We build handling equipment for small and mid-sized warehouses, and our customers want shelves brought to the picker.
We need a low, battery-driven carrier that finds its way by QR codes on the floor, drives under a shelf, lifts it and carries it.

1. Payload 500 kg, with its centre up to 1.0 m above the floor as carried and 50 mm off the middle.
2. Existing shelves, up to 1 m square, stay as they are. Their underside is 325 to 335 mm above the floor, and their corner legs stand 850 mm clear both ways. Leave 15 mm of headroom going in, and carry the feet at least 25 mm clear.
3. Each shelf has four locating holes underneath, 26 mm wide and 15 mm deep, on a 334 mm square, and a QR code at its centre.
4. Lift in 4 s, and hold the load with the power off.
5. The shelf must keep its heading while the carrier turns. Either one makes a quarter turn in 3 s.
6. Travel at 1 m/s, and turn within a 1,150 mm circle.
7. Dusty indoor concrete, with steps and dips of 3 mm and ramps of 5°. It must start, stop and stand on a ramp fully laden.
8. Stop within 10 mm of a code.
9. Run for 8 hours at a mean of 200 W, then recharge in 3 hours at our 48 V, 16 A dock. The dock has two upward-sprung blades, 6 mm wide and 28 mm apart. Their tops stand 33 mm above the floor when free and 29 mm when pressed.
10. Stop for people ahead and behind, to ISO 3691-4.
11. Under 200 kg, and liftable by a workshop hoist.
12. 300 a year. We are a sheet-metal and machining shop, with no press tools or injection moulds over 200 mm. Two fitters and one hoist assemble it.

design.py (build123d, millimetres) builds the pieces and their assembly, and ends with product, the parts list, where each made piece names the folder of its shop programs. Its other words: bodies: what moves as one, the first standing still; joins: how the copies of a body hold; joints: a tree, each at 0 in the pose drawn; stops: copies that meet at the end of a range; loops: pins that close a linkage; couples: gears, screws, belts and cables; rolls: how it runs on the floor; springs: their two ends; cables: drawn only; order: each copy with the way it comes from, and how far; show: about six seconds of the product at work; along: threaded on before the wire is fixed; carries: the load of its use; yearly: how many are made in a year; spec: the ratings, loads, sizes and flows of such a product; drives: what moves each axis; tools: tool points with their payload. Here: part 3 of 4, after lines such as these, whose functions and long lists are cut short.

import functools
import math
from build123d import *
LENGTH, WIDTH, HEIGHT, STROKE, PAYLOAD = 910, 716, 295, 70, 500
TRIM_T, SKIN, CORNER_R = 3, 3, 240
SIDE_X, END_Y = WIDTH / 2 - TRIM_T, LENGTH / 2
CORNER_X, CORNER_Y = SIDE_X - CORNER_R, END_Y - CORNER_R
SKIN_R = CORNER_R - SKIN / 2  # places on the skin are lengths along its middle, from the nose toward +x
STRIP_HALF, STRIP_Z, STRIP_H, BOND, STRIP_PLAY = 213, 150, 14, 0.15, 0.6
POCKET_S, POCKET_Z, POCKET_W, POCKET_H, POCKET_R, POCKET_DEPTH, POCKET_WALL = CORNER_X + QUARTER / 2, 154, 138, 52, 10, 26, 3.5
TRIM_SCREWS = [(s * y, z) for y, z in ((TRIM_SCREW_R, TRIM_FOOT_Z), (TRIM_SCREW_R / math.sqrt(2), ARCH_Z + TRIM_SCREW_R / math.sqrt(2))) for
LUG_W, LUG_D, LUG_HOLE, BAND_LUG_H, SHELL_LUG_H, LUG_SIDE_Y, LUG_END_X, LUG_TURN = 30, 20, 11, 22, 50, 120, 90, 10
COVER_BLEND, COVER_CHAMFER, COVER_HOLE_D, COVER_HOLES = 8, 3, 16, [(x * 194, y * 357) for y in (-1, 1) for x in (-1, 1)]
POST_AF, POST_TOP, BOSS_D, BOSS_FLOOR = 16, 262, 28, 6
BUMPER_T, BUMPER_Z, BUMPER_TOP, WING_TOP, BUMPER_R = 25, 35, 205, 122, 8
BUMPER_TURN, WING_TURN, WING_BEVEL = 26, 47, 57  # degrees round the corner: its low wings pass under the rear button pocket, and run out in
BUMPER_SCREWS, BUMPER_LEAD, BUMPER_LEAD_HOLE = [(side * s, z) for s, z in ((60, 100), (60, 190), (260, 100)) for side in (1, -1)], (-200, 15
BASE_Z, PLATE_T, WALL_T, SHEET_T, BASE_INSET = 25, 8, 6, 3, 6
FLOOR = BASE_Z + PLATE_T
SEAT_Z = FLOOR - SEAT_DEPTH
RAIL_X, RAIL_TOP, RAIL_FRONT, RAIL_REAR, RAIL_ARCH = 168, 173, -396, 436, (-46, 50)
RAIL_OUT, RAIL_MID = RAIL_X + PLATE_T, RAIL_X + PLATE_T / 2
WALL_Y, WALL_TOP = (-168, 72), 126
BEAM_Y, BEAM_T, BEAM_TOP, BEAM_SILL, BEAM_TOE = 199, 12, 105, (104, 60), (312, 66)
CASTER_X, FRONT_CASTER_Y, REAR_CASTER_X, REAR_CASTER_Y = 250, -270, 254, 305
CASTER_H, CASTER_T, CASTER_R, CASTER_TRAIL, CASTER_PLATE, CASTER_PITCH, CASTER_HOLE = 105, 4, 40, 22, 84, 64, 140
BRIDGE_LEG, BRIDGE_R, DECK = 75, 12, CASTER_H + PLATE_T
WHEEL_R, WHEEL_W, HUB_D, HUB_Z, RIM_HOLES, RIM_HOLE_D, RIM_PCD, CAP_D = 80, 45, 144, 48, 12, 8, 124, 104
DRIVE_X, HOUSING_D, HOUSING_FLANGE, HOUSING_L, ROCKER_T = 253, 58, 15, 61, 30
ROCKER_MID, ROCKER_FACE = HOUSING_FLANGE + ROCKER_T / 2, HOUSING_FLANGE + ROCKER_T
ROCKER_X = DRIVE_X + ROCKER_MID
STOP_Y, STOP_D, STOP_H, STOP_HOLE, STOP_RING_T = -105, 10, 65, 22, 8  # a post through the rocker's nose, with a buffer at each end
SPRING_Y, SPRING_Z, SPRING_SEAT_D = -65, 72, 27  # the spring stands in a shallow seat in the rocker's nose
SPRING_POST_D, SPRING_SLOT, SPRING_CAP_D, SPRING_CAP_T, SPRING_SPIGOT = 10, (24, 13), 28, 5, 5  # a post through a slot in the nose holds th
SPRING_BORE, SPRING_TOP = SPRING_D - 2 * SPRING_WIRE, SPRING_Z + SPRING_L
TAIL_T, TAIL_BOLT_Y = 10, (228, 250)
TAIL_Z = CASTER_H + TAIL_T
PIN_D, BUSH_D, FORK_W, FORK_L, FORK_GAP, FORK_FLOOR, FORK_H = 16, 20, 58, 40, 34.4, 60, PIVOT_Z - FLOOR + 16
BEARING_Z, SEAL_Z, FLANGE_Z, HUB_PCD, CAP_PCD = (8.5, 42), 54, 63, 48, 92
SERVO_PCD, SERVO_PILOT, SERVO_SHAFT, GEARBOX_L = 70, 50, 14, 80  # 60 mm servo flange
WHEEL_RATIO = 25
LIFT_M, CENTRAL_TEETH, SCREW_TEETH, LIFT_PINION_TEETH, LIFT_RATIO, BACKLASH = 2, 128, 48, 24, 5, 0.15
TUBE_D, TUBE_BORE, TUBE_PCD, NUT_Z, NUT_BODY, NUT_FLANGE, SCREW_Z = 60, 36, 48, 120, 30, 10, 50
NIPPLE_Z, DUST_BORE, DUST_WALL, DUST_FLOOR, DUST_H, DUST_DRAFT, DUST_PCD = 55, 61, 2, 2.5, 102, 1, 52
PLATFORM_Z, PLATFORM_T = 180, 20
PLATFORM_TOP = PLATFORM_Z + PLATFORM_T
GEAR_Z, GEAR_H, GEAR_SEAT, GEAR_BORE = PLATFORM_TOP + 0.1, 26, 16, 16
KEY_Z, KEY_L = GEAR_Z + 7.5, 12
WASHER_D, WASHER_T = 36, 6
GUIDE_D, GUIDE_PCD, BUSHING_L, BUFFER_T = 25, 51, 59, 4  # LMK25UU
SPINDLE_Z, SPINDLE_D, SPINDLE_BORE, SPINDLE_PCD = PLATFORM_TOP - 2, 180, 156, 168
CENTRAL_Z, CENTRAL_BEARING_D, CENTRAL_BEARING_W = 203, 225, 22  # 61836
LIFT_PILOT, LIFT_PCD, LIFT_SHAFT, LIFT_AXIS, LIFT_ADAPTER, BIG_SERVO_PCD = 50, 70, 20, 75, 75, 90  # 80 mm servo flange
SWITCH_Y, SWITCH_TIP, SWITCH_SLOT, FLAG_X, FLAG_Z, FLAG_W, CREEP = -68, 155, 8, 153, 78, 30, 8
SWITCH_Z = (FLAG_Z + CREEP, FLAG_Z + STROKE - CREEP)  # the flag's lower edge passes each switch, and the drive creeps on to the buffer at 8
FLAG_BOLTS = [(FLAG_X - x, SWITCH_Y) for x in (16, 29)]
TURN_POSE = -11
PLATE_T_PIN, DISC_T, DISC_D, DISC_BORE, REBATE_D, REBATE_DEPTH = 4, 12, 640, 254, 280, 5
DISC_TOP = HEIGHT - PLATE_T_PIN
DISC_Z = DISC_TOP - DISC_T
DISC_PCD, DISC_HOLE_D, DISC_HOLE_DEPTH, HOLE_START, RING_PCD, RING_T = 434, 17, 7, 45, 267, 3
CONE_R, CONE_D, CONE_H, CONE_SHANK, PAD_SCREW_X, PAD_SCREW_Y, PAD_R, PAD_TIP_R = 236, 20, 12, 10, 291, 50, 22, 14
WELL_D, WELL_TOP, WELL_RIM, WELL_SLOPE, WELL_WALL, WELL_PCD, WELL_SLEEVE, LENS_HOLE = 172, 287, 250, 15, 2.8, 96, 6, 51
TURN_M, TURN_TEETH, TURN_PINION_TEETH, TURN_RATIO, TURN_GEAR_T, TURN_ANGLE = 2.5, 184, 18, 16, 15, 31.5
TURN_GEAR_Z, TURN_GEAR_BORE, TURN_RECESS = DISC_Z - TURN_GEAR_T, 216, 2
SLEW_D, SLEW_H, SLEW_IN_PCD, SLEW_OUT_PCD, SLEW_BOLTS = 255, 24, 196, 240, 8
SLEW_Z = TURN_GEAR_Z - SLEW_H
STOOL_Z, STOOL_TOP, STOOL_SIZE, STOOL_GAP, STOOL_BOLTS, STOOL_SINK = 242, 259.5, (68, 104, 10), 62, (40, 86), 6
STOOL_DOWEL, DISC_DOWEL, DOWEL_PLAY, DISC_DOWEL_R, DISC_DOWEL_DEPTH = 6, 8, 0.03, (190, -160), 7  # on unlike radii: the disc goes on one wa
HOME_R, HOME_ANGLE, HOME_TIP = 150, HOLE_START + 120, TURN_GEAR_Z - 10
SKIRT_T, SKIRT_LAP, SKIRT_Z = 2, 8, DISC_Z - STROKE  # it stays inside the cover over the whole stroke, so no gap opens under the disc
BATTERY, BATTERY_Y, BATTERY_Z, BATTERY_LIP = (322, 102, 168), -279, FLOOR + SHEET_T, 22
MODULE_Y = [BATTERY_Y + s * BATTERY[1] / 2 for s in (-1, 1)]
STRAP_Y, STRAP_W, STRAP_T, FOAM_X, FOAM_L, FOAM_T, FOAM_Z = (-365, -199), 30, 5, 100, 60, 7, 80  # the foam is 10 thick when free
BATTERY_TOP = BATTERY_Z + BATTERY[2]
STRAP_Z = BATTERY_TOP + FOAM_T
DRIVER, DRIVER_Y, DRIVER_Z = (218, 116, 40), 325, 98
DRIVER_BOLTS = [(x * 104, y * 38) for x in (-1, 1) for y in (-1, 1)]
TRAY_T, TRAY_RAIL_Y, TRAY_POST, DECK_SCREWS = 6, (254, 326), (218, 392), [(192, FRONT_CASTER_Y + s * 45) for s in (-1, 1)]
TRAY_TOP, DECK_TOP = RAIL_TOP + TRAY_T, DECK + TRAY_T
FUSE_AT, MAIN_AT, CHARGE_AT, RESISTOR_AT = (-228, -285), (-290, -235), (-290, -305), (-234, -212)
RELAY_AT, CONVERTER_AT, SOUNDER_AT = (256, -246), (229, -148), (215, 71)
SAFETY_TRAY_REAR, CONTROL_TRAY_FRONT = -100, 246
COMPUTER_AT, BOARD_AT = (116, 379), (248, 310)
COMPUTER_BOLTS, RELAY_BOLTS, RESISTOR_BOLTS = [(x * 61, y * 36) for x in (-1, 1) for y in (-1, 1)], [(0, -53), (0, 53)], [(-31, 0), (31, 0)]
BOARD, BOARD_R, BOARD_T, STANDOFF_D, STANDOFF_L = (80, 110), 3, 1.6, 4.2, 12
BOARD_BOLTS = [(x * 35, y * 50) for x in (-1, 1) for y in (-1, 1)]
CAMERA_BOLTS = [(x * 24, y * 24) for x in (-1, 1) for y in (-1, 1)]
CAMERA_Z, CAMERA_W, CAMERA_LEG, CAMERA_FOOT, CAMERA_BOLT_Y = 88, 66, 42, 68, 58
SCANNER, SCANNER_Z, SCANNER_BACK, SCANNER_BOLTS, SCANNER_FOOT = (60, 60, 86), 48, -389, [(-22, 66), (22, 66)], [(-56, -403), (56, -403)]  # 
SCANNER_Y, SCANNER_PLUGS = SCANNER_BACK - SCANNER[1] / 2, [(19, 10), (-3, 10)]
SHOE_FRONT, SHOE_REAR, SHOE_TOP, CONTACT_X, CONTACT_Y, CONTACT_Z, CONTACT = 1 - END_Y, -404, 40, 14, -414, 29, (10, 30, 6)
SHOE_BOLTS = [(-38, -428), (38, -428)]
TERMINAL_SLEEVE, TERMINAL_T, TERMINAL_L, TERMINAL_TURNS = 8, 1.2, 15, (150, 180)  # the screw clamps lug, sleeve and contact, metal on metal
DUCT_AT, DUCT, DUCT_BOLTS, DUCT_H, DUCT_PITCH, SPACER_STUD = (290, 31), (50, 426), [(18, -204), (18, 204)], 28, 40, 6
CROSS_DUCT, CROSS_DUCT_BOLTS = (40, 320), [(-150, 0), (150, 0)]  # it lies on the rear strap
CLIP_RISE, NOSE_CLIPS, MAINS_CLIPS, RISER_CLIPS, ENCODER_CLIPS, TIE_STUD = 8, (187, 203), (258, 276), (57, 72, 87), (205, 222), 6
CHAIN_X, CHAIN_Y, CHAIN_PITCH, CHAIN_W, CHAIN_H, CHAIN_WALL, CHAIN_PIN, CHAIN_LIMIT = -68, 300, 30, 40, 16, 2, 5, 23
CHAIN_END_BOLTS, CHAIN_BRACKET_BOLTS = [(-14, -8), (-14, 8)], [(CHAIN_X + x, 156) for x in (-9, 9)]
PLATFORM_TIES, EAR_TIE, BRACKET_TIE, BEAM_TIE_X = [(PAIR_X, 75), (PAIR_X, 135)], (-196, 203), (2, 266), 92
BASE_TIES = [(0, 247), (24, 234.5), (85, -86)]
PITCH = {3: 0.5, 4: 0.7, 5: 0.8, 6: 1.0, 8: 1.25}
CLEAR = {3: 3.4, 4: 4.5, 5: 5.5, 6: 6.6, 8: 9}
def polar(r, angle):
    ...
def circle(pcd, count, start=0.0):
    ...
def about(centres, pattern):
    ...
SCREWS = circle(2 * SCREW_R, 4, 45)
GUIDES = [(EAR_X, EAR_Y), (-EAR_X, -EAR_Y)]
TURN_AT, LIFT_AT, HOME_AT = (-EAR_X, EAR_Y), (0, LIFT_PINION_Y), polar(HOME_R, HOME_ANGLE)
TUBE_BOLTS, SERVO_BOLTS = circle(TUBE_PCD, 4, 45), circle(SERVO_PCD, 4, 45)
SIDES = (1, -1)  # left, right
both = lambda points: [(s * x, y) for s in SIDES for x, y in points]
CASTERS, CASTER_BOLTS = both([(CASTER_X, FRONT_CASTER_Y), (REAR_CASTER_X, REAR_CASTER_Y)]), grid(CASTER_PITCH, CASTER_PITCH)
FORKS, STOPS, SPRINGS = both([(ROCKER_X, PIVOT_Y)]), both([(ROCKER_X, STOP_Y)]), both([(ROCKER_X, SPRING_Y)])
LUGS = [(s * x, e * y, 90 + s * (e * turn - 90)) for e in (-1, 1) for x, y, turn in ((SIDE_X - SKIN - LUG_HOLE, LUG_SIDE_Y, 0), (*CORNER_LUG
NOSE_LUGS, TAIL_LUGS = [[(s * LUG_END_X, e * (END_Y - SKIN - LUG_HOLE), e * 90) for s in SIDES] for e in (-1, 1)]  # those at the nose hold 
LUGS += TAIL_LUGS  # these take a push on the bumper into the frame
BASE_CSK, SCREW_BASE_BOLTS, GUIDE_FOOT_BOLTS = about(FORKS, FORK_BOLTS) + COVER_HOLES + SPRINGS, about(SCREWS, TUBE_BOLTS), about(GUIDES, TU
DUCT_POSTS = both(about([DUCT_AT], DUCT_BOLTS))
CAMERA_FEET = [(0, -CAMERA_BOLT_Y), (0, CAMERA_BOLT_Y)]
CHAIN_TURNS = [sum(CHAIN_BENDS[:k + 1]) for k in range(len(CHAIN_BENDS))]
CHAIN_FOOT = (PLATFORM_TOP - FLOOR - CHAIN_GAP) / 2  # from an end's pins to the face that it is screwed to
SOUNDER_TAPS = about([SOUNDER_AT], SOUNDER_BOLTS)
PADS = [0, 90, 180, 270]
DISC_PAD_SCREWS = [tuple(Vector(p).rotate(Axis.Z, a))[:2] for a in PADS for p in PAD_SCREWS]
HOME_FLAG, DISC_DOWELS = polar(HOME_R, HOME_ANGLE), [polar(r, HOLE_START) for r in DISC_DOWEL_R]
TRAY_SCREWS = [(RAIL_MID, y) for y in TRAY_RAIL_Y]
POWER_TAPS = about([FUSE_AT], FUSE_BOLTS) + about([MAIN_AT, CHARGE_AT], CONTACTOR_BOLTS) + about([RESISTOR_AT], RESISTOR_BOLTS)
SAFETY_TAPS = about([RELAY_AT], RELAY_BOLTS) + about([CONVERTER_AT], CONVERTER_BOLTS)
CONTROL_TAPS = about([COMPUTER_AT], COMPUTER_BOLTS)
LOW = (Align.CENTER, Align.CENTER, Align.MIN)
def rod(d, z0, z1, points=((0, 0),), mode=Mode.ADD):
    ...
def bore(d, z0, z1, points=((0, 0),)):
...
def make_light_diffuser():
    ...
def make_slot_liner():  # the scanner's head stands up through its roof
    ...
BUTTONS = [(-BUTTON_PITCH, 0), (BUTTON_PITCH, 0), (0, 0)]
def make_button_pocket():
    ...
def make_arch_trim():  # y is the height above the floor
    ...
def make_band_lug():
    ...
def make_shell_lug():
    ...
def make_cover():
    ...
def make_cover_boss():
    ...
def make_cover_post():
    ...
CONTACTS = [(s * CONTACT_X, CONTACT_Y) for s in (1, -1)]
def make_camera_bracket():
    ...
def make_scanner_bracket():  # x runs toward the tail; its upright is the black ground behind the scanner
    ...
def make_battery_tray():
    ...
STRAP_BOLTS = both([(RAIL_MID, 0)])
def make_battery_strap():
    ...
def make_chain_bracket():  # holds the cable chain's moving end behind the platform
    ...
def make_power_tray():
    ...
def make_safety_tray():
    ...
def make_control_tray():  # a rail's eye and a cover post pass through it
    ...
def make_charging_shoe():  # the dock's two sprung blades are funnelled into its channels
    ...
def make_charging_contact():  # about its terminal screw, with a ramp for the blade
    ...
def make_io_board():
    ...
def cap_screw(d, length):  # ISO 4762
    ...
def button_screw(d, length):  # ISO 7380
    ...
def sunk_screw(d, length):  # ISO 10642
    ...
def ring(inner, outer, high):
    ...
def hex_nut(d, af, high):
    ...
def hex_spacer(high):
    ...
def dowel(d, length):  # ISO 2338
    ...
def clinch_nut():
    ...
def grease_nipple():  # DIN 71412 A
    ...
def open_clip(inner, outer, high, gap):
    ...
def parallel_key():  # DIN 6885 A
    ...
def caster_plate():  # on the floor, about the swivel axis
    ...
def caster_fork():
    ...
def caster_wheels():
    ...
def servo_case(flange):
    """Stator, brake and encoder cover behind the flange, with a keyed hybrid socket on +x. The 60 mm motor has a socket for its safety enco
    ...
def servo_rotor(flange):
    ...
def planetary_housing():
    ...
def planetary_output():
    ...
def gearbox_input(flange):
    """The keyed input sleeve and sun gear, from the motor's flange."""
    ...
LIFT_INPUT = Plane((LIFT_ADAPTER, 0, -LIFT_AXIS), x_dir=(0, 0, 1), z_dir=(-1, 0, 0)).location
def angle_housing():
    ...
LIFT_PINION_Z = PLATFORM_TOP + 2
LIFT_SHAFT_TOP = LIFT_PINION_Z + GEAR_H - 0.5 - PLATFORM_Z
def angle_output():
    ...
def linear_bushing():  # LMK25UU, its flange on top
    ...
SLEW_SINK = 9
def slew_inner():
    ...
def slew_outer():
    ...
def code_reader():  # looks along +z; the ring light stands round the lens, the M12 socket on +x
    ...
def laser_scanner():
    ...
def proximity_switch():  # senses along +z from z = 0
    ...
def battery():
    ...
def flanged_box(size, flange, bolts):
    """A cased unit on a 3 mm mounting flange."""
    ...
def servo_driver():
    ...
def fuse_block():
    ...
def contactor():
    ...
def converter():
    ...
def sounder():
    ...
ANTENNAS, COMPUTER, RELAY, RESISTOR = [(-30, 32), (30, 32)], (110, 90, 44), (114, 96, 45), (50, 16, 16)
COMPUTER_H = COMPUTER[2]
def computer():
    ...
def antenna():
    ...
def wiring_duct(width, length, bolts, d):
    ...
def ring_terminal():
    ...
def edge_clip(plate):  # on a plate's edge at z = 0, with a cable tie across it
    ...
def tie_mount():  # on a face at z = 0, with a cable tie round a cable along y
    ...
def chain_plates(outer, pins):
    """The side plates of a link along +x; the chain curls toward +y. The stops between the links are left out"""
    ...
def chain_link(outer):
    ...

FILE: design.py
def chain_end(outer):  # its foot ends in a comb for the cable ties
    floor = CHAIN_WALL - CHAIN_H / 2
    with BuildPart() as p:
        block((-CHAIN_PITCH, -9), (-CHAIN_FOOT, floor), chain_plates(outer, (0,)))
        for z in (-7, 0, 7):
            block((-CHAIN_PITCH, -22), (-CHAIN_FOOT, floor), (z - 1.3, z + 1.3), Mode.SUBTRACT)
        with Locations(Plane.ZX):
            bore(CLEAR[3], -CHAIN_FOOT, floor, [(z, x) for x, z in CHAIN_END_BOLTS])
            countersink(3, floor, [(z, x) for x, z in CHAIN_END_BOLTS])
    return p.part


def pad(*size):
    with BuildPart() as p:
        Box(*size, align=LOW)
    return p.part


def led_strip():
    with BuildPart() as p:
        extrude(plan(SKIN, STRIP_Z - 11), 22)
        extrude(plan(SKIN + 5, STRIP_Z - 11), 22, mode=Mode.SUBTRACT)
        block((-205, 205), (-LENGTH, -CORNER_Y), (0, HEIGHT), Mode.INTERSECT)
    return p.part


BUMPER_SEATS, BUMPER_TAP, BUMPER_SLEEVE = [on_skin(s, z, SKIN / 2).location for s, z in BUMPER_SCREWS], 8, 5


def tail_bumper():  # switching foam on an aluminium carrier with threaded inserts
    with BuildPart() as p:
        for top, turn in ((BUMPER_TOP, BUMPER_TURN), (WING_TOP, WING_TURN)):
            section = outline([(0, BUMPER_Z), (BUMPER_T, BUMPER_Z, BUMPER_R), (BUMPER_T, top, BUMPER_R), (0, top)], Plane((CORNER_X, -END_Y, 0), x_dir=(0, -1, 0), z_dir=(-1, 0, 0)))
            extrude(section, CORNER_X, dir=(-1, 0, 0))
            revolve(section, Axis((CORNER_X, -CORNER_Y, 0), (0, 0, 1)), turn)
        split(bisect_by=on_skin(CORNER_X + SKIN_R * math.radians(WING_BEVEL), 0, SKIN / 2), keep=Keep.BOTTOM)
        mirror(about=Plane.YZ)
        with Locations(*BUMPER_SEATS):
            bore(4, -1, BUMPER_TAP)
        with Locations(on_skin(*BUMPER_LEAD, SKIN / 2)):
            rod(8, -BUMPER_SLEEVE, 1)
    return p.part


def service_socket():  # with its cap on
    return turned([(18, -26), (18, -22), (22, -22), (22, 0), (28, 0), (28, 3), (25, 3), (25, 18, 1)])


@functools.cache
def push_button():
    return turned([(18, -30), (18, -22), (22, -22), (22, 0), (29, 0), (29, 11, 1), (24, 11), (24, 12, 0.5)])


@functools.cache
def stop_button():
    with BuildPart() as p:
        revolve(outline([(0, -38), (9, -38), (9, -22), (11, -22), (11, 0), (14.5, 0), (14.5, 12), (11, 12), (11, 22), (20, 24), (20, 33, 3), (0, 34)], Plane.XZ), Axis.Z)
    return p.part


# ================================================================ where things stand
def at(x, y, z, turn=0.0):
    return Location((x, y, z), (0, 0, turn))


FLIP = Rot(180, 0, 0)


def down(points, z, frame=Location()):
    """Places that stand upright on z: a screw there points down."""
    return [frame * at(x, y, z) for x, y in points]


def up(points, z, frame=Location()):
    """Places that hang from z: a screw there points up."""
    return [place * FLIP for place in down(points, z, frame)]


def each(frames, places):
    return [frame * place for frame in frames for place in places]


DRIVES, PIVOTS = [[Plane((s * DRIVE_X, y, z), x_dir=(0, 1, 0), z_dir=(s, 0, 0)).location for s in SIDES] for y, z in ROCKER_AXLE + ROCKER_PIVOT]
on_drives = lambda z: each(DRIVES, [at(0, 0, z)])
on_pivots = lambda z, flip=Location(): each(PIVOTS, [at(0, 0, z) * flip])
lengthwise = lambda inner, t: [Plane((x, 0, 0), x_dir=(0, 1, 0), z_dir=(1, 0, 0)).location for x in (inner, -inner - t)]
TAILS = [at(REAR_CASTER_X, REAR_CASTER_Y, CASTER_H), at(-REAR_CASTER_X, REAR_CASTER_Y, TAIL_Z) * Rot(0, 180, 0)]
SCREW_BASES = [at(x, y, SEAT_Z, 180 * (x > 0)) for x, y in SCREWS]  # their nipples are reached through the base plate's windows
TABLE = at(0, 0, 0, TURN_POSE)
CENTRAL_TURN = 180 / CENTRAL_TEETH
LIFT_PINION_TURN = meshed(CENTRAL_TURN, CENTRAL_TEETH, 90, LIFT_PINION_TEETH)
TURN_PINION_TURN = meshed(TURN_POSE, TURN_TEETH, 180 - TURN_ANGLE, TURN_PINION_TEETH)
LIFT_DRIVE, TURN_DRIVE = at(*LIFT_AT, PLATFORM_Z, 90), at(*TURN_AT, STOOL_Z, 90)
LIFT_MOTOR = LIFT_DRIVE * LIFT_INPUT
SERVOS = each(DRIVES + [TURN_DRIVE], [at(0, 0, -GEARBOX_L)])
DRIVERS = [Plane((s * RAIL_X, DRIVER_Y, DRIVER_Z), x_dir=(0, 1, 0), z_dir=(-s, 0, 0)).location for s in SIDES]
TRIMS = [Plane((s * SIDE_X, 0, 0), x_dir=(0, s, 0), z_dir=(s, 0, 0)).location for s in SIDES]

LIMITS = [Plane((0, SWITCH_Y, z), x_dir=(0, 1, 0), z_dir=(1, 0, 0)).location for z in SWITCH_Z]
CAMERAS = [at(0, 0, CAMERA_Z, 90) * FLIP, at(0, 0, PLATFORM_Z, 180)]
PANELS = each(POCKETS, [at(0, 0, -POCKET_DEPTH)])
PIN_Z = ROCKER_MID + FORK_W / 2 - PIN_GRIP
BOARD_Z, STRAP_TOP = RAIL_TOP + STANDOFF_L, STRAP_Z + STRAP_T
WASHERS = down(SCREWS, GEAR_Z + GEAR_SEAT) + down([LIFT_AT], LIFT_PINION_Z + GEAR_H) + down(GUIDES, SEAT_Z + POST_H)
FOAM = [place for y in STRAP_Y for place in down(both([(FOAM_X, y)]), BATTERY_TOP)] + [Plane((s * RAIL_X, y, FOAM_Z), x_dir=(0, 1, 0), z_dir=(-s, 0, 0)).location for s in SIDES for y in MODULE_Y]
TERMINALS = [at(x, y, SHOE_TOP, turn) for (x, y), turn in zip(CONTACTS, TERMINAL_TURNS)]
facing = lambda x, y, z, way: Plane((x, y, z), x_dir=(1, 0, 0), z_dir=(0, way, 0)).location
CLIPS = [facing(x, CONTROL_TRAY_FRONT, RAIL_TOP + TRAY_T / 2, -1) for x in RISER_CLIPS] + [facing(x, SAFETY_TRAY_REAR, DECK + TRAY_T / 2, 1) for x in ENCODER_CLIPS]
TIES = (up(PLATFORM_TIES, PLATFORM_Z) + [facing(*EAR_TIE, PLATFORM_Z + PLATFORM_T / 2, 1) * Rot(0, 0, 90)] + up([BRACKET_TIE], PLATFORM_TOP)
        + [at(x, y, FLOOR, 90) for x, y in BASE_TIES] + [at(x, BEAM_Y + BEAM_T / 2, z) for x, z in BEAM_TIES])
CHAIN_START = Plane((CHAIN_X, CHAIN_Y, FLOOR + CHAIN_FOOT), x_dir=(0, 1, 0), z_dir=(1, 0, 0)).location
CHAIN_PINS = [CHAIN_START * at(*[sum(polar(CHAIN_PITCH, turn)[j] for turn in CHAIN_TURNS[:k]) for j in (0, 1)], 0, CHAIN_TURNS[k]) for k in range(len(CHAIN_TURNS))]
CHAIN_ENDS = [CHAIN_START, CHAIN_PINS[-1] * Rot(0, 180, 0)]
RAIL_CLIPS = [Plane((s * RAIL_MID, RAIL_FRONT, z), x_dir=(0, 0, 1), z_dir=(0, -1, 0)).location for s in SIDES for z in NOSE_CLIPS] + [at(-RAIL_MID, y, RAIL_TOP, 90) for y in MAINS_CLIPS]

if __name__ == "__main__":
    rail, cross_wall, caster_bridge = make_rail(), make_cross_wall(), make_caster_bridge()
    rocker, rocker_plate, bearing_housing, pivot_fork, pivot_pin = make_rocker(), make_rocker_plate(), make_bearing_housing(), make_pivot_fork(), make_pivot_pin()
    axle, inner_spacer, outer_spacer, wheel_hub, tyre, hub_cap, end_washer = make_axle(), make_inner_spacer(), make_outer_spacer(), make_wheel_hub(), make_tyre(), make_hub_cap(), make_end_washer()
    screw_base, lift_nut, lift_screw, screw_gear, guide_foot, guide_post = make_screw_base(), make_lift_nut(), make_lift_screw(), make_screw_gear(), make_guide_foot(), make_guide_post()
    pin_plate, cone_pin, arch_trim, band_lug, shell_lug = make_pin_plate(), make_cone_pin(), make_arch_trim(), make_band_lug(), make_shell_lug()
    cover_post, cover_boss, charging_contact, dust_sleeve, button_pocket = make_cover_post(), make_cover_boss(), make_charging_contact(), make_dust_sleeve(), make_button_pocket()
    pivot_bush = turned([(26, 0), (26, 2), (BUSH_D, 2), (BUSH_D, 14, 0.5)], [(PIN_D, 0), (PIN_D, 14)])
    bearing_retainer, side_duct, battery_pad = make_bearing_retainer(), wiring_duct(*DUCT, DUCT_BOLTS, 5), pad(FOAM_L, STRAP_W, FOAM_T)
    battery_strap, rocker_spring, spring_post, spring_cap = make_battery_strap(), make_rocker_spring(), make_spring_post(), make_spring_cap()
    assembly = Compound(children=[
        at(0, 0, BASE_Z) * make_base_plate(),  # Base plate-1
        *[place * rail for place in lengthwise(RAIL_X, PLATE_T)],  # Rail
        *[Plane.XZ.offset(-y - WALL_T).location * cross_wall for y in WALL_Y],  # Cross wall
        Plane.XZ.offset(-BEAM_Y - BEAM_T).location * make_cross_beam(),  # Cross beam-1
        *[at(s * CASTER_X, FRONT_CASTER_Y, FLOOR, -90 * s) * caster_bridge for s in SIDES],  # Caster bridge
        *[place * caster_plate() for place in down(CASTERS, 0)],  # Caster plate
        *[place * caster_fork() for place in down(CASTERS, 0)],  # Caster fork
        *[Location((x, y + CASTER_TRAIL, CASTER_R), (0, 90, 0)) * caster_wheels() for x, y in CASTERS],  # Caster wheel
        *[place * cap_screw(8, 12) for place in up(about(CASTERS, CASTER_BOLTS), CASTER_H - CASTER_T)],  # Caster screw, thread lock
        *[place * sunk_screw(6, 20) for place in up(BASE_CSK, BASE_Z)],  # Base screw, thread lock
        *[place * button_screw(6, 20) for place in up(SCREW_BASE_BOLTS + GUIDE_FOOT_BOLTS, BASE_Z)],  # Seat screw, thread lock
        *[place * rocker for place in lengthwise(DRIVE_X + HOUSING_FLANGE, ROCKER_T)],  # Rocker
        *[place * rocker_plate for place in TAILS],  # Rocker plate
        *[place * cap_screw(8, 25) for place in up(both([(ROCKER_X, y) for y in TAIL_BOLT_Y]), CASTER_H)],  # Rocker plate screw, thread lock
        *[place * ring(STOP_D - 0.4, WASHER_D, STOP_RING_T) for stop in STOPS for z in STOP_RING_Z for place in down([stop], z)],  # Rocker buffer
        *[place * ring(6.4, STOP_D, STOP_H) for place in down(STOPS, FLOOR)],  # Stop sleeve
        *[place * cap_screw(6, 80) for place in down(STOPS, FLOOR + STOP_H + WASHER_T)],  # Stop screw, thread lock
        *[place * spring_post for place in down(SPRINGS, FLOOR)],  # Spring post
        *[place * rocker_spring for place in down(SPRINGS, SPRING_Z)],  # Rocker spring
        *[place * spring_cap for place in down(SPRINGS, SPRING_TOP)],  # Spring cap
        *[place * cap_screw(6, 30) for place in down(SPRINGS, SPRING_TOP + SPRING_CAP_T)],  # Spring cap screw, thread lock
        *[at(x, y, FLOOR, 0 if x > 0 else 180) * pivot_fork for x, y in FORKS],  # Pivot fork
        *[place * pivot_pin for place in on_pivots(PIN_Z)],  # Pivot pin
        *[place * open_clip(12, 23, 1.3, 10) for place in on_pivots(PIN_Z + PIN_GROOVE[0] + 0.02)],  # Pivot clip
        *[place * pivot_bush for place in on_pivots(HOUSING_FLANGE - 2) + on_pivots(ROCKER_FACE + 2, FLIP)],  # Pivot bush
        *[place * bearing_housing for place in DRIVES],  # Bearing housing
        *[place * axle for place in DRIVES],  # Axle
        *[place * ring(25, 32, BEARING_W) for z in BEARING_Z for place in on_drives(z)],  # Wheel bearing inner ring
        *[place * ring(32.5, WHEEL_BEARING_D, BEARING_W) for z in BEARING_Z for place in on_drives(z)],  # Wheel bearing outer ring
        *[place * inner_spacer for place in on_drives(BEARING_Z[0] + BEARING_W)],  # Inner spacer
        *[place * outer_spacer for place in on_drives(BEARING_Z[0] + BEARING_W)],  # Outer spacer
        *[place * bearing_retainer for place in on_drives(BEARING_Z[0] - RETAINER_L - RING_PLAY)],  # Bearing retainer
        *[place * open_clip(23.9, 31, 1.2, 4) for place in on_drives(CLIP_Z + 0.1)],  # Axle circlip
        *[place * ring(30, SEAL_D, 6) for place in on_drives(HOUSING_L - 6)],  # Axle seal
        *[place * wheel_hub for place in on_drives(HUB_Z)],  # Wheel hub
        *[place * tyre for place in on_drives(HUB_Z)],  # Tyre
        *[place * cap_screw(6, 16) for place in each(DRIVES, down(HUB_BOLTS, HUB_Z + HUB_WEB[1]))],  # Hub screw, thread lock
        *[place * hub_cap for place in on_drives(HUB_Z + HUB_STEP)],  # Hub cap
        *[place * button_screw(4, 10) for place in each(DRIVES, down(CAP_BOLTS, HUB_Z + HUB_STEP + 3))],  # Hub cap screw, nylon patch
        *[place * planetary_housing() for place in DRIVES],  # Wheel gearbox housing
        *[place * planetary_output() for place in DRIVES],  # Wheel gearbox output
        *[place * gearbox_input(60) for place in SERVOS[:2]],  # Wheel gearbox input
        *[place * cap_screw(5, 55) for place in each(DRIVES, down(SERVO_BOLTS, ROCKER_FACE))],  # Wheel gearbox screw
        *[place * servo_case(60) for place in SERVOS],  # Servo motor stator
        *[place * servo_rotor(60) for place in SERVOS],  # Servo motor rotor
        *[place * cap_screw(5, 20) for place in each(SERVOS, up(SERVO_BOLTS, -8))],  # Servo motor screw, thread lock
        *[place * end_washer for place in WASHERS + down(STOPS, FLOOR + STOP_H)],  # End washer
        *[place * cap_screw(6, 16) for place in each(WASHERS, [at(0, 0, WASHER_T)])],  # End screw, thread lock
        *[place * screw_base for place in SCREW_BASES],  # Screw base
        *[place * grease_nipple() for place in each(SCREW_BASES, [Location((SCREW_BASE[0][0][0] / 2, 0, NIPPLE_Z - SEAT_Z), (0, 90, 0))])],  # Grease nipple
        *[place * dust_sleeve for place in up(SCREWS, PLATFORM_Z)],  # Dust sleeve
        *[place * button_screw(4, 10) for place in up(about(SCREWS, DUST_BOLTS), PLATFORM_Z - DUST_FLOOR)],  # Sleeve screw, nylon patch
        *[place * lift_nut for place in down(SCREWS, NUT_Z)],  # Lift nut
        *[place * cap_screw(6, 20) for place in down(about(SCREWS, TUBE_BOLTS), NUT_Z + NUT_H)],  # Lift nut bolt, thread lock
        *[place * lift_screw for place in down(SCREWS, SCREW_Z)],  # Lead screw
        *[place * ring(20, 35, 4.95) for place in down(SCREWS, PLATFORM_Z - 10)],  # Thrust bearing shaft ring
        *[place * ring(21, 35, 5) for place in down(SCREWS, PLATFORM_Z - 5)],  # Thrust bearing housing ring
        *[place * ring(20, 27, BEARING_W) for place in down(SCREWS, PLATFORM_TOP - BEARING_W)],  # Screw bearing inner ring
        *[place * ring(27.5, SCREW_BEARING_D, BEARING_W) for place in down(SCREWS, PLATFORM_TOP - BEARING_W)],  # Screw bearing outer ring
        *[place * parallel_key() for place in down(about(SCREWS, [(GEAR_BORE / 2 - 3, 0)]), KEY_Z)],  # Gear key
        *[place * screw_gear for place in down(SCREWS, GEAR_Z)],  # Screw gear
        *[place * guide_foot for place in down(GUIDES, SEAT_Z)],  # Guide foot
        *[place * guide_post for place in down(GUIDES, SEAT_Z)],  # Guide post
        *[place * ring(GUIDE_D - 0.8, WASHER_D, BUFFER_T) for z in (FOOT_H, POST_H - BUFFER_T) for place in down(GUIDES, SEAT_Z + z)],  # Lift buffer
        *[place * linear_bushing() for place in down(GUIDES, PLATFORM_Z)],  # Linear bushing
        *[place * cap_screw(5, 20) for place in up(about(GUIDES, GUIDE_BOLTS), PLATFORM_Z - 8)],  # Bushing screw, thread lock
        at(0, 0, PLATFORM_Z) * make_platform(),  # Platform-1
        at(0, 0, SPINDLE_Z) * make_spindle(),  # Spindle-1
        at(0, 0, PLATFORM_TOP) * make_spindle_ring(),  # Spindle ring-1
        *[place * cap_screw(6, 30) for place in up(SPINDLE_BOLTS, PLATFORM_Z)],  # Spindle screw
        at(0, 0, CENTRAL_Z) * ring(SPINDLE_D, 194, CENTRAL_BEARING_W),  # Central bearing inner ring-1
        at(0, 0, CENTRAL_Z) * ring(194.1, CENTRAL_BEARING_D, CENTRAL_BEARING_W),  # Central bearing outer ring-1
        at(0, 0, CENTRAL_Z, CENTRAL_TURN) * make_central_gear(),  # Central gear-1
        at(*LIFT_AT, LIFT_PINION_Z, LIFT_PINION_TURN) * make_lift_pinion(),  # Lift pinion-1
        LIFT_DRIVE * angle_housing(),  # Lift gearbox housing-1
        at(*LIFT_AT, PLATFORM_Z, LIFT_PINION_TURN) * angle_output(),  # Lift gearbox output-1
        LIFT_MOTOR * gearbox_input(80),  # Lift gearbox input-1
        *[place * cap_screw(6, 25) for place in down(LIFT_BOLTS, PLATFORM_TOP - LIFT_SINK)],  # Lift gearbox screw, thread lock
        LIFT_MOTOR * servo_case(80),  # Lift motor stator-1
        LIFT_MOTOR * servo_rotor(80),  # Lift motor rotor-1
        *[place * cap_screw(6, 20) for place in up(circle(BIG_SERVO_PCD, 4, 45), -8, LIFT_MOTOR)],  # Lift motor screw, thread lock
        at(FLAG_X, SWITCH_Y, PLATFORM_Z, 180) * make_limit_flag(),  # Limit flag-1
        *[place * cap_screw(5, 12) for place in up(FLAG_BOLTS, PLATFORM_Z - SHEET_T)],  # Limit flag screw, thread lock
        *[place * proximity_switch() for place in each(LIMITS, [at(0, 0, SWITCH_TIP) * FLIP]) + down([HOME_AT], HOME_TIP)],  # Proximity switch
        *[place * hex_nut(12, 18, 6) for place in each(LIMITS, [at(0, 0, RAIL_X - 6), at(0, 0, RAIL_OUT)]) + down([HOME_AT], PLATFORM_Z - 6) + down([HOME_AT], PLATFORM_TOP)],  # Switch nut
        at(*TURN_AT, PLATFORM_TOP) * make_motor_stool(),  # Motor stool-1
        *[place * dowel(STOOL_DOWEL, 24) for place in down(about([TURN_AT], STOOL_DOWELS), PLATFORM_TOP - 14)],  # Stool dowel
        *[place * cap_screw(6, 30) for place in up(STOOL_FEET, PLATFORM_Z)],  # Stool screw, thread lock
        TURN_DRIVE * planetary_housing(),  # Turn gearbox housing-1
        at(*TURN_AT, STOOL_Z, TURN_PINION_TURN) * planetary_output(),  # Turn gearbox output-1
        SERVOS[2] * gearbox_input(60),  # Turn gearbox input-1
        *[place * cap_screw(5, 20) for place in down(about([TURN_AT], SERVO_BOLTS), STOOL_TOP - STOOL_SINK)],  # Turn gearbox screw, thread lock
        at(*TURN_AT, TURN_PINION_Z, TURN_PINION_TURN) * make_turn_pinion(),  # Turn pinion-1
        at(*TURN_AT, TURN_PINION_Z) * ring(25, 32, BEARING_W),  # Pinion bearing inner ring-1
        at(*TURN_AT, TURN_PINION_Z) * ring(32.5, WHEEL_BEARING_D, BEARING_W),  # Pinion bearing outer ring-1
        at(0, 0, SLEW_Z) * slew_inner(),  # Slewing bearing inner ring-1
        at(0, 0, SLEW_Z + TURN_RECESS, TURN_POSE) * slew_outer(),  # Slewing bearing outer ring-1
        *[place * cap_screw(6, 25) for place in down(SLEW_IN, SLEW_Z + SLEW_H - SLEW_SINK) + up(SLEW_OUT, SLEW_Z + TURN_RECESS + SLEW_SINK, TABLE)],  # Slewing bearing screw, thread lock
        at(0, 0, TURN_GEAR_Z, TURN_POSE) * make_turntable_gear(),  # Turntable gear-1
        up([HOME_FLAG], TURN_GEAR_Z, TABLE)[0] * cap_screw(8, 12),  # Home flag screw, thread lock-1
        at(0, 0, DISC_Z, TURN_POSE) * make_turntable_disc(),  # Turntable disc-1
        at(0, 0, SKIRT_Z, TURN_POSE) * make_disc_skirt(),  # Disc skirt-1
        *[place * dowel(DISC_DOWEL, 16) for place in down(DISC_DOWELS, DISC_Z - 10, TABLE)],  # Disc dowel
        *[place * button_screw(8, 16) for place in down(DISC_BOLTS, DISC_TOP - DISC_HOLE_DEPTH, TABLE)],  # Disc screw, thread lock
        at(0, 0, DISC_TOP - REBATE_DEPTH, TURN_POSE) * make_centre_ring(),  # Centre ring-1
        *[place * sunk_screw(3, 8) for place in down(RING_BOLTS, DISC_TOP - REBATE_DEPTH + RING_T, TABLE)],  # Centre ring screw, thread lock
        *[at(0, 0, DISC_TOP, TURN_POSE + turn) * at(CONE_R, 0, 0) * pin_plate for turn in PADS],  # Pin plate
        *[place * cone_pin for place in down(CONES, HEIGHT, TABLE)],  # Cone pin
        *[place * sunk_screw(4, 12) for place in down(DISC_PAD_SCREWS, HEIGHT, TABLE)],  # Pin plate screw, thread lock
        at(0, 0, WELL_Z) * make_well_liner(),  # Well liner-1
        *[place * ring(4.3, WELL_SLEEVE, SLEEVE_L) for place in down(WELL_BOLTS, SPINDLE_Z)],  # Well sleeve
        *[place * button_screw(4, 10) for place in down(WELL_BOLTS, SPINDLE_Z + SLEEVE_L)],  # Well screw, nylon patch
        *[place * code_reader() for place in CAMERAS],  # Code reader camera
        *[place * cap_screw(4, 10) for place in up(CAMERA_BOLTS, CAMERA_Z - SHEET_T)],  # Floor camera screw, thread lock
        *[place * cap_screw(4, 20) for place in down(CAMERA_BOLTS, PLATFORM_TOP - CAMERA_SINK)],  # Shelf camera screw
        at(0, 0, FLOOR, 90) * make_camera_bracket(),  # Camera bracket-1
        at(0, SCANNER_BACK, FLOOR, 90) * make_scanner_bracket(),  # Scanner bracket-1
        at(0, SCANNER_Y, SCANNER_Z) * laser_scanner(),  # Laser scanner-1
        *[Location((x, SCANNER_BACK + SHEET_T, z), (-90, 0, 0)) * button_screw(4, 10) for x, z in SCANNER_BOLTS],  # Scanner screw, nylon patch
        at(0, BATTERY_Y, FLOOR, 90) * make_battery_tray(),  # Battery tray-1
        *[place * cap_screw(5, 10) for place in down(CAMERA_FEET + SCANNER_FOOT, FLOOR + SHEET_T)],  # Bracket screw, thread lock
        *[at(0, y, BATTERY_Z) * battery() for y in MODULE_Y],  # Battery
        *[place * battery_pad for place in FOAM],  # Battery pad
        *[at(0, y, STRAP_Z) * battery_strap for y in STRAP_Y],  # Battery strap
        *[place * cap_screw(4, 12) for place in down(about([(0, y) for y in STRAP_Y], STRAP_BOLTS), STRAP_TOP)],  # Battery strap screw, thread lock
        Location() * make_charging_shoe(),  # Charging shoe-1
        *[place * charging_contact for place in down(CONTACTS, CONTACT_Z)],  # Charging contact
        *[place * ring(5.3, TERMINAL_SLEEVE, SHOE_TOP - CONTACT_Z - CONTACT[2]) for place in down(CONTACTS, CONTACT_Z + CONTACT[2])],  # Terminal sleeve
        *[place * ring_terminal() for place in TERMINALS],  # Ring terminal
        *[place * cap_screw(5, 12) for place in down(CONTACTS, SHOE_TOP + TERMINAL_T)],  # Terminal screw, nylon patch
        *[place * cap_screw(5, 12) for place in down(SHOE_BOLTS, SHOE_TOP)],  # Shoe screw, nylon patch
        *[place * servo_driver() for place in DRIVERS],  # Servo driver
        *[place * cap_screw(4, 10) for place in each(DRIVERS, down(DRIVER_BOLTS, 3))],  # Driver screw, thread lock
        *[place * hex_spacer(RAIL_TOP - FLOOR) for place in down(DUCT_POSTS + [TRAY_POST], FLOOR)],  # Spacer
        at(0, 0, RAIL_TOP) * make_control_tray(),  # Control tray-1
        at(0, 0, DECK) * make_power_tray(),  # Power tray-1
        at(0, 0, DECK) * make_safety_tray(),  # Safety tray-1
        *[place * cap_screw(4, 12) for place in down(TRAY_SCREWS, TRAY_TOP)],  # Tray screw, thread lock
        *[place * cap_screw(5, 12) for place in down([TRAY_POST], TRAY_TOP) + down(both(DECK_SCREWS), DECK_TOP)],  # Tray post screw, thread lock
        at(*FUSE_AT, DECK_TOP) * fuse_block(),  # Fuse block-1
        *[place * contactor() for place in down([MAIN_AT, CHARGE_AT], DECK_TOP)],  # Contactor
        at(*RESISTOR_AT, DECK_TOP) * flanged_box(RESISTOR, (72, 24), RESISTOR_BOLTS),  # Precharge resistor-1
        at(*RELAY_AT, DECK_TOP) * flanged_box(RELAY, (RELAY[0], 116), RELAY_BOLTS),  # Safety relay-1
        at(*CONVERTER_AT, DECK_TOP) * converter(),  # Converter-1
        at(*SOUNDER_AT, FLOOR) * sounder(),  # Sounder-1
        at(*COMPUTER_AT, TRAY_TOP) * computer(),  # Navigation computer-1
        *[place * antenna() for place in down(about([COMPUTER_AT], ANTENNAS), TRAY_TOP + COMPUTER_H)],  # Antenna
        *[place * cap_screw(4, 8) for place in down(POWER_TAPS + SAFETY_TAPS, DECK_TOP + 3) + down(CONTROL_TAPS, TRAY_TOP + 3) + down(SOUNDER_TAPS, FLOOR + 3)],  # Unit screw, nylon patch

        *[place * ring(3, STANDOFF_D, STANDOFF_L) for place in down(about([BOARD_AT], BOARD_BOLTS), RAIL_TOP)],  # Board standoff
        at(*BOARD_AT, BOARD_Z) * make_io_board(),  # IO board-1
        *[place * cap_screw(3, 6) for place in down(about([BOARD_AT], BOARD_BOLTS), BOARD_Z + BOARD_T)],  # Board screw
        *[at(s * DUCT_AT[0], DUCT_AT[1], RAIL_TOP, 90 - 90 * s) * side_duct for s in SIDES],  # Wiring duct
        *[place * cap_screw(5, 10) for place in down(DUCT_POSTS, RAIL_TOP + 2)],  # Duct screw, nylon patch
        at(0, STRAP_Y[1], STRAP_TOP, 90) * wiring_duct(*CROSS_DUCT, [(y, x) for x, y in CROSS_DUCT_BOLTS], 4),  # Cross duct-1
        *[place * button_screw(4, 10) for place in down(about([(0, STRAP_Y[1])], CROSS_DUCT_BOLTS), STRAP_TOP + 2)],  # Cross duct screw, nylon patch
        *[place * edge_clip(TRAY_T) for place in CLIPS],  # Cable clip
        *[place * edge_clip(PLATE_T) for place in RAIL_CLIPS],  # Rail clip
        *[place * tie_mount() for place in TIES],  # Tie mount
        at(0, 0, PLATFORM_TOP) * make_chain_bracket(),  # Chain bracket-1
        *[place * cap_screw(4, 12) for place in down(CHAIN_BRACKET_BOLTS, PLATFORM_TOP + SHEET_T)],  # Chain bracket screw, thread lock
        CHAIN_ENDS[0] * chain_end(False),  # Chain fixed end-1
        *[place * chain_link(True) for place in CHAIN_PINS[:-1:2]],  # Chain outer link
        *[place * chain_link(False) for place in CHAIN_PINS[1:-1:2]],  # Chain inner link
        CHAIN_ENDS[1] * chain_end(True),  # Chain moving end-1
        *[place * sunk_screw(3, 8) for place in each(CHAIN_ENDS, [facing(x, CHAIN_WALL - CHAIN_H / 2, z, 1) for x, z in CHAIN_END_BOLTS])],  # Chain screw, nylon patch
        Location() * make_front_band(),  # Front band-1
        TAIL * make_rear_band(),  # Rear band-1
        TAIL * tail_bumper(),  # Tail bumper-1
        *[TAIL * seat * at(0, 0, -SKIN) * FLIP * button_screw(4, 8) for seat in BUMPER_SEATS],  # Bumper screw, nylon patch
        *[at(x, y, FLOOR, turn) * band_lug for x, y, turn in LUGS + NOSE_LUGS],  # Band lug
        *[place * cap_screw(6, 30) for place in down([lug[:2] for lug in NOSE_LUGS], FLOOR + BAND_LUG_H)],  # Band screw
        Location() * make_shell(),  # Shell-1
        *[at(x, y, FLOOR + BAND_LUG_H, turn) * shell_lug for x, y, turn in LUGS],  # Shell lug
        *[place * cap_screw(6, 80) for place in down([lug[:2] for lug in LUGS], FLOOR + BAND_LUG_H + SHELL_LUG_H)],  # Shell screw
        Location() * make_slot_liner(),  # Slot liner-1
        Location() * make_light_diffuser(),  # Light diffuser-1
        Location() * led_strip(),  # LED strip-1
        *[place * button_pocket for place in POCKETS],  # Button pocket
        *[place * push_button() for place in down(BUTTONS[:2], 0, PANELS[0]) + down(BUTTONS[:1], 0, PANELS[1])],  # Push button
        *[place * stop_button() for place in PANELS],  # Emergency stop button
        down(BUTTONS[1:], 0, PANELS[1])[0] * service_socket(),  # Service socket-1
        *[place * hex_nut(22, 26, 4) for place in each(PANELS, down(BUTTONS, -POCKET_WALL - 4))],  # Button nut
        *[place * arch_trim for place in TRIMS],  # Arch trim
        *[place * clinch_nut() for place in each(TRIMS, up(TRIM_SCREWS, -SKIN))],  # Trim nut
        *[place * button_screw(4, 8) for place in each(TRIMS, down(TRIM_SCREWS, TRIM_T))],  # Trim screw, nylon patch
        *[place * cover_post for place in down(COVER_HOLES, FLOOR)],  # Cover post
        Location() * make_cover(),  # Cover-1
        *[place * cover_boss for place in down(COVER_HOLES, POST_TOP)],  # Cover boss
        *[place * cap_screw(6, 16) for place in down(COVER_HOLES, POST_TOP + BOSS_FLOOR)],  # Cover screw, nylon patch
    ])


# ================================================================ the product
def copies(name, last, first=1):
    return [f"{name}-{k}" for k in range(first, last + 1)]


def share(name, count, k):
    """The kth set of count copies."""
    return copies(name, count * (k + 1), count * k + 1)


def nth(k, *names):
    return [f"{name}-{k + 1}" for name in names]


def spot(place, x=0, y=0, z=0):
    return tuple((place * Pos(x, y, z)).position)


def tapped(d, points, z0, z1, frame=Location(), male=False, pitch=None):
    return [{"male": male, "d": d, "pitch": pitch or PITCH[d], "from": spot(frame, x, y, z0), "to": spot(frame, x, y, z1)} for x, y in points]


def made(folder, material, finish, **more):
    return {"folder": folder, "material": material, "finish": finish, **more}


def bought(name, finish, grams, material="steel", **more):
    return {"bought": name, "finish": finish, "grams": grams, "material": material, **more}


def screw(size, finish=None):
    return {"bought": size, **({"finish": finish} if finish else {})}


YELLOW, YELLOW_PAINT, GREY, BLACK, FRAME_PAINT, DECK_PAINT = "#e0b400 plastic", "#e0b400 paint", "#4a525e plastic", "#111111 plastic", "#1d1f22 paint", "#4d5665 paint"
S235, C45, CRMO, ALU, ALU_SHEET, DC01 = "mild steel S235", "steel C45", "alloy steel 42CrMo4", "aluminium 6061-T6", "aluminium 5052-H32", "steel DC01"
CASTER = "twin-wheel swivel castor 80 mm, polyurethane, 300 kg"
SERVO = "servo motor 48 V 400 W 1.27 N m 3000 rpm, with brake 1.5 N m, 17-bit absolute encoder and SIL 2 sin/cos safety encoder"
CHAIN = "cable chain 12x32 inside, pitch 30, R75, ten links and two ends with tie combs"
LIFT_SERVO = "servo motor 48 V 750 W 2.39 N m 3000 rpm, with brake 3.2 N m and 17-bit absolute encoder"
WHEEL_BOX, TURN_BOX, LIFT_BOX = f"planetary gearbox size 60, {WHEEL_RATIO}:1", f"planetary gearbox size 60, {TURN_RATIO}:1", f"right-angle planetary gearbox size 80, {LIFT_RATIO}:1"
SLEW = "four-point ball slewing bearing 180x255x26 with lip seals"
ORIGIN = [(0, 0)]
adapter_taps = tapped(5, SERVO_BOLTS, 0, -10) + tapped(5, SERVO_BOLTS, -GEARBOX_L, 14 - GEARBOX_L)
panel_thread = tapped(22, ORIGIN, 0, -22, male=True, pitch=1)
PIECES = {
    "Base plate": made("base_plate", S235, FRAME_PAINT),
    "Rail": made("rail", S235, FRAME_PAINT),
    "Cross wall": made("cross_wall", S235, FRAME_PAINT),
    "Cross beam": made("cross_beam", S235, FRAME_PAINT),
    "Caster bridge": made("caster_bridge", S235, FRAME_PAINT),
    "Rocker": made("rocker", ALU, "#2a2c30 aluminium"),
    "Rocker plate": made("rocker_plate", S235, "zinc steel"),
    "Bearing housing": made("bearing_housing", ALU, "aluminium"),
    "Pivot fork": made("pivot_fork", ALU, "aluminium"),
    "Pivot pin": made("pivot_pin", CRMO, "blackened steel"),
    "Axle": made("axle", CRMO, "blackened steel"),
    "Inner spacer": made("inner_spacer", ALU, "aluminium"),
    "Outer spacer": made("outer_spacer", ALU, "aluminium"),
    "Bearing retainer": made("bearing_retainer", ALU, "aluminium"),
    "Wheel hub": made("wheel_hub", ALU, "aluminium"),
    "Tyre": made("tyre", "TPU", "#26282b rubber"),
    "Hub cap": made("hub_cap", "ABS", BLACK),
    "End washer": made("end_washer", C45, "zinc steel"),
    "Screw base": made("screw_base", S235, "blackened steel"),
    "Lift nut": made("lift_nut", "phosphor bronze", "bronze"),
    "Dust sleeve": made("dust_sleeve", "PA6", BLACK),
    "Lead screw": made("lift_screw", C45, "steel"),
    "Screw gear": made("screw_gear", CRMO, "steel"),
    "Lift pinion": made("lift_pinion", CRMO, "steel"),
    "Central gear": made("central_gear", CRMO, "steel"),
    "Spindle": made("spindle", "structural steel S355", "blackened steel"),
    "Spindle ring": made("spindle_ring", S235, "zinc steel"),
    "Guide foot": made("guide_foot", ALU, "aluminium"),
    "Guide post": made("guide_post", "hardened shaft steel", "steel"),
    "Platform": made("platform", ALU, "aluminium"),
    "Limit flag": made("limit_flag", DC01, "zinc steel"),
    "Motor stool": made("motor_stool", ALU, "aluminium"),
    "Turn pinion": made("turn_pinion", CRMO, "steel"),
    "Turntable gear": made("turntable_gear", C45, "steel"),
    "Turntable disc": made("turntable_disc", ALU, DECK_PAINT),
    "Disc skirt": made("disc_skirt", ALU_SHEET, FRAME_PAINT),
    "Centre ring": made("centre_ring", ALU, DECK_PAINT),
    "Pin plate": made("pin_plate", S235, DECK_PAINT),
    "Cone pin": made("cone_pin", CRMO, "blackened steel"),
    "Well liner": made("well_liner", "ABS", GREY, inside="#24262a plastic"),
    "Shell": made("shell", ALU_SHEET, YELLOW_PAINT),
    "Front band": made("front_band", ALU_SHEET, YELLOW_PAINT),
    "Rear band": made("rear_band", ALU_SHEET, YELLOW_PAINT),
    "Slot liner": made("slot_liner", "ABS", YELLOW),
    "Light diffuser": made("light_diffuser", "acrylic", "#b4ff00 plastic"),
    "Button pocket": made("button_pocket", "PA12", "#4a3406 paint"),
    "Arch trim": made("arch_trim", ALU_SHEET, "aluminium"),
    "Band lug": made("band_lug", ALU, YELLOW_PAINT),
    "Shell lug": made("shell_lug", ALU, YELLOW_PAINT),
    "Cover": made("cover", "ABS", GREY),
    "Cover boss": made("cover_boss", ALU, "#111111 aluminium"),
    "Cover post": made("cover_post", ALU, "aluminium"),
    "Camera bracket": made("camera_bracket", DC01, "#111111 paint"),
    "Scanner bracket": made("scanner_bracket", DC01, "#111111 paint"),
    "Battery tray": made("battery_tray", DC01, FRAME_PAINT),
    "Battery strap": made("battery_strap", S235, "zinc steel"),
    "Chain bracket": made("chain_bracket", DC01, "zinc steel"),
    "Power tray": made("power_tray", ALU, "aluminium"),
    "Safety tray": made("safety_tray", ALU, "aluminium"),
    "Control tray": made("control_tray", ALU, "aluminium"),
    "Charging shoe": made("charging_shoe", "PA12", "#44484a plastic"),
    "Charging contact": made("charging_contact", "copper", "nickel"),
    "IO board": made("io_board", "FR4", "green"),
    "Rocker spring": made("rocker_spring", "spring steel", "blackened steel"),
    "Spring post": made("spring_post", C45, "blackened steel"),
    "Spring cap": made("spring_cap", C45, "blackened steel"),
    "Caster plate": bought(CASTER, "zinc steel", 330),
    "Caster fork": bought(CASTER, "zinc steel", 520),
    "Caster wheel": bought(CASTER, "#26282b rubber", 560, "polyurethane"),
    "Pivot clip": screw("DIN6799 12"),
    "Pivot bush": bought("flanged solid bronze bush 16x20x14 with graphite plugs", "bronze", 17, "phosphor bronze"),
    **{f"{name} bearing {side} ring": screw("BEARING 6005") for name in ("Wheel", "Pinion") for side in ("inner", "outer")},
    "Axle circlip": bought("circlip DIN 471 25x1.2", "blackened steel", 2, "spring steel", flexible=True),
    "Axle seal": bought("radial lip seal 30x40x6 NBR", "black rubber", 8, "rubber NBR"),
    "Wheel gearbox housing": bought(WHEEL_BOX, "aluminium", 720, "aluminium", threads=adapter_taps),
    "Wheel gearbox output": bought(WHEEL_BOX, "steel", 380),
    "Wheel gearbox input": bought(WHEEL_BOX, "steel", 100),
    "Turn gearbox housing": bought(TURN_BOX, "aluminium", 720, "aluminium", threads=adapter_taps),
    "Turn gearbox output": bought(TURN_BOX, "steel", 380),
    "Turn gearbox input": bought(TURN_BOX, "steel", 100),
    "Lift gearbox housing": bought(LIFT_BOX, "aluminium", 2300, "aluminium", threads=tapped(6, circle(LIFT_PCD, 4, 45), 0, -14) + tapped(6, circle(BIG_SERVO_PCD, 4, 45), 0, 14, LIFT_INPUT)),
    "Lift gearbox output": bought(LIFT_BOX, "steel", 1600, threads=tapped(6, ORIGIN, LIFT_SHAFT_TOP, LIFT_SHAFT_TOP - 16)),
    "Lift gearbox input": bought(LIFT_BOX, "steel", 180),
    "Servo motor stator": bought(SERVO, "#17181a paint", 1350, "aluminium"),
    "Servo motor rotor": bought(SERVO, "steel", 450),
    "Lift motor stator": bought(LIFT_SERVO, "#17181a paint", 2500, "aluminium"),
    "Lift motor rotor": bought(LIFT_SERVO, "steel", 900),
    "Rocker buffer": bought("polyurethane ring buffer 36x9.6x8, 90 Shore A", "black rubber", 9, "TPU"),
    "Stop sleeve": bought(f"steel spacer {STOP_D}x6.4x{STOP_H}", "zinc steel", 24),
    "Grease nipple": bought("grease nipple DIN 71412 A M6", "zinc steel", 3, threads=tapped(6, ORIGIN, 0, -5.5, male=True)),
    "Stool dowel": screw("ISO2338 6x24"),
    "Disc dowel": screw("ISO2338 8x16"),
    "Lift buffer": bought("rubber buffer 36x24.2x4", "black rubber", 3, "rubber NR"),
    "Thrust bearing shaft ring": bought("thrust ball bearing 51104", "steel", 15),
    "Thrust bearing housing ring": bought("thrust ball bearing 51104", "steel", 22),
    "Screw bearing inner ring": screw("BEARING 6004"),
    "Screw bearing outer ring": screw("BEARING 6004"),
    "Gear key": bought("parallel key DIN 6885 A 5x5x12", "steel", 2),
    "Linear bushing": bought("flanged linear ball bushing LMK25UU", "steel", 300),
    "Central bearing inner ring": bought("ball bearing 61836-2RS 180x225x22", "steel", 750),
    "Central bearing outer ring": bought("ball bearing 61836-2RS 180x225x22", "steel", 1250),
    "Slewing bearing inner ring": bought(SLEW, "steel", 2050),
    "Slewing bearing outer ring": bought(SLEW, "steel", 2350),
    "Proximity switch": bought("inductive proximity switch M12, 24 V PNP, 4 mm", "nickel", 40, "brass", threads=tapped(12, ORIGIN, 0, -80, male=True, pitch=1)),
    "Switch nut": screw("ISO4035 M12x1"),
    "Code reader camera": bought("QR code reader camera with ring light, 24 V 4 W", "#1b1c1e paint", 200, "aluminium", threads=tapped(4, CAMERA_BOLTS, 0, -9)),
    "Laser scanner": bought("safety laser scanner 60x60x86, 270 degrees 4 m, PL d, two safe outputs and two-channel field inputs, 24 V 4 W", "#050505 plastic", 250, "PC",
                            threads=tapped(4, [(x, z - SCANNER_Z) for x, z in SCANNER_BOLTS], SCANNER_Y - SCANNER_BACK, SCANNER_Y - SCANNER_BACK + 9, Plane.XZ.location)),
    "Battery": bought("LiFePO4 battery module 48 V 20 Ah for parallel use, with BMS, fuse, protection, thermistors and power switch input", "#27476e paint", 9600),
    "Battery pad": bought("self-adhesive foam rubber pad 60x30x10", "black rubber", 4, "foam"),
    "Servo driver": bought("dual-channel servo driver 48 V, 2 x 25 A (60 A peak), CAN, 24 V logic supply, two-channel safe torque off, two brake outputs", "#23252a paint", 1000, "aluminium"),
    "Fuse block": bought("fuse block 58 V with return bar and stud boots, fuses 60 A, 2 x 20 A and 5 A", BLACK, 200, "PBT-GF30 V0"),
    "Contactor": bought("DC contactor 100 A with mirror contact and stud boots, coil 24 V 4 W with suppressor", BLACK, 190, "PBT-GF30 V0"),
    "Precharge resistor": bought("aluminium-housed resistor 100 ohm, rated 50 W, 0.1 W mean", "aluminium", 35, "aluminium"),
    "Converter": bought("DC-DC converter 48 V to 24 V 120 W", "aluminium", 300, "aluminium"),
    "Sounder": bought("sounder 24 V 1 W", BLACK, 30, "ABS"),
    "Navigation computer": bought("navigation computer with IMU and Wi-Fi, 24 V 15 W", "#8d9299 paint", 650, "aluminium", threads=tapped(6, ANTENNAS, COMPUTER_H, COMPUTER_H + 6, male=True, pitch=0.7)),
    "Antenna": bought("Wi-Fi stub antenna, SMA", BLACK, 8, "TPE", threads=tapped(6, ORIGIN, 0, 7, pitch=0.7)),
    "Safety relay": bought("configurable safety relay PL d with delayed outputs, inputs for two lift switches, and speed and direction monitor for two sin/cos encoders, 24 V 5 W", "#e8c21a plastic", 330, "PC V0"),
    "Tail bumper": bought("pressure-sensitive foam bumper ISO 13856-3, 25 deep, on a shaped aluminium carrier, with end resistor", "black rubber", 800, "foam",
                          threads=[thread for seat in BUMPER_SEATS for thread in tapped(4, ORIGIN, 0, BUMPER_TAP, seat)]),
    **{f"Chain {part}": bought(CHAIN, BLACK, 4, "PA6-GF30") for part in ("fixed end", "outer link", "inner link", "moving end")},
    "Tie mount": bought("swivel cable tie mount with M4 stud and tie", BLACK, 2, "PA66", threads=tapped(4, ORIGIN, 0, -TIE_STUD, male=True)),
    "Wiring duct": bought("slotted wiring duct 50x28", "#8a8d90 plastic", 110, "PVC"),
    "Cross duct": bought("slotted wiring duct 40x28", "#8a8d90 plastic", 80, "PVC"),
    "Cable clip": bought("edge clip with cable tie, for plate 3 to 6 mm", BLACK, 2, "PA66"),
    "Rail clip": bought("edge clip with cable tie, for plate 6 to 8 mm", BLACK, 2, "PA66"),
    "Ring terminal": bought("crimp ring terminal M5, 4 mm2", "nickel", 2, "copper"),
    "Terminal sleeve": bought("brass spacer 8x5.3x5", "brass", 1.2, "brass"),
    "Spacer": bought(f"hex spacer M5x{RAIL_TOP - FLOOR}, male and female", "zinc steel", 92,
                     threads=tapped(5, ORIGIN, 0, -SPACER_STUD, male=True) + tapped(5, ORIGIN, RAIL_TOP - FLOOR, RAIL_TOP - FLOOR - 12)),
    "Board standoff": screw(f"STANDOFF M3x{STANDOFF_L}"),
    "LED strip": bought("flexible LED light strip 24 V 4 W, green", "#b4ff00 plastic", 50, "PVC"),
    "Push button": bought("illuminated push button 22 mm, 24 V, two NO contacts", "#d5dae0 plastic", 25, "PC", threads=panel_thread),
    "Emergency stop button": bought("emergency stop button 22 mm, 40 mm head, two NC contacts", "#b0202a plastic", 45, "PC", threads=panel_thread),
    "Service socket": bought("capped two-pole charging socket 22 mm, 60 V 20 A", BLACK, 25, "PA66", threads=panel_thread),
    "Button nut": bought("panel nut M22x1", BLACK, 2, "PA6", threads=tapped(22, ORIGIN, 0, 4, pitch=1)),
    "Well sleeve": bought("compression limiter 6x4.3x3", "brass", 0.35, "brass"),
    "Trim nut": screw("CLINCH M4"),
    "Seat screw, thread lock": screw("ISO7380 M6x20"),
    "Base screw, thread lock": screw("ISO10642 M6x20"),
    "Pin plate screw, thread lock": screw("ISO10642 M4x12", "blackened steel"),
    "Centre ring screw, thread lock": screw("ISO10642 M3x8", "blackened steel"),
    "Disc screw, thread lock": screw("ISO7380 M8x16", "blackened steel"),
    "Trim screw, nylon patch": screw("ISO7380 M4x8"),
    "Bumper screw, nylon patch": screw("ISO7380 M4x8"),
    "Chain screw, nylon patch": screw("ISO10642 M3x8", "blackened steel"),
    "Cover screw, nylon patch": screw("ISO4762 M6x16", "blackened steel"),
    **{name: screw("ISO7380 M4x10", "blackened steel") for name in ("Hub cap screw, nylon patch", "Well screw, nylon patch", "Scanner screw, nylon patch", "Sleeve screw, nylon patch", "Cross duct screw, nylon patch")},
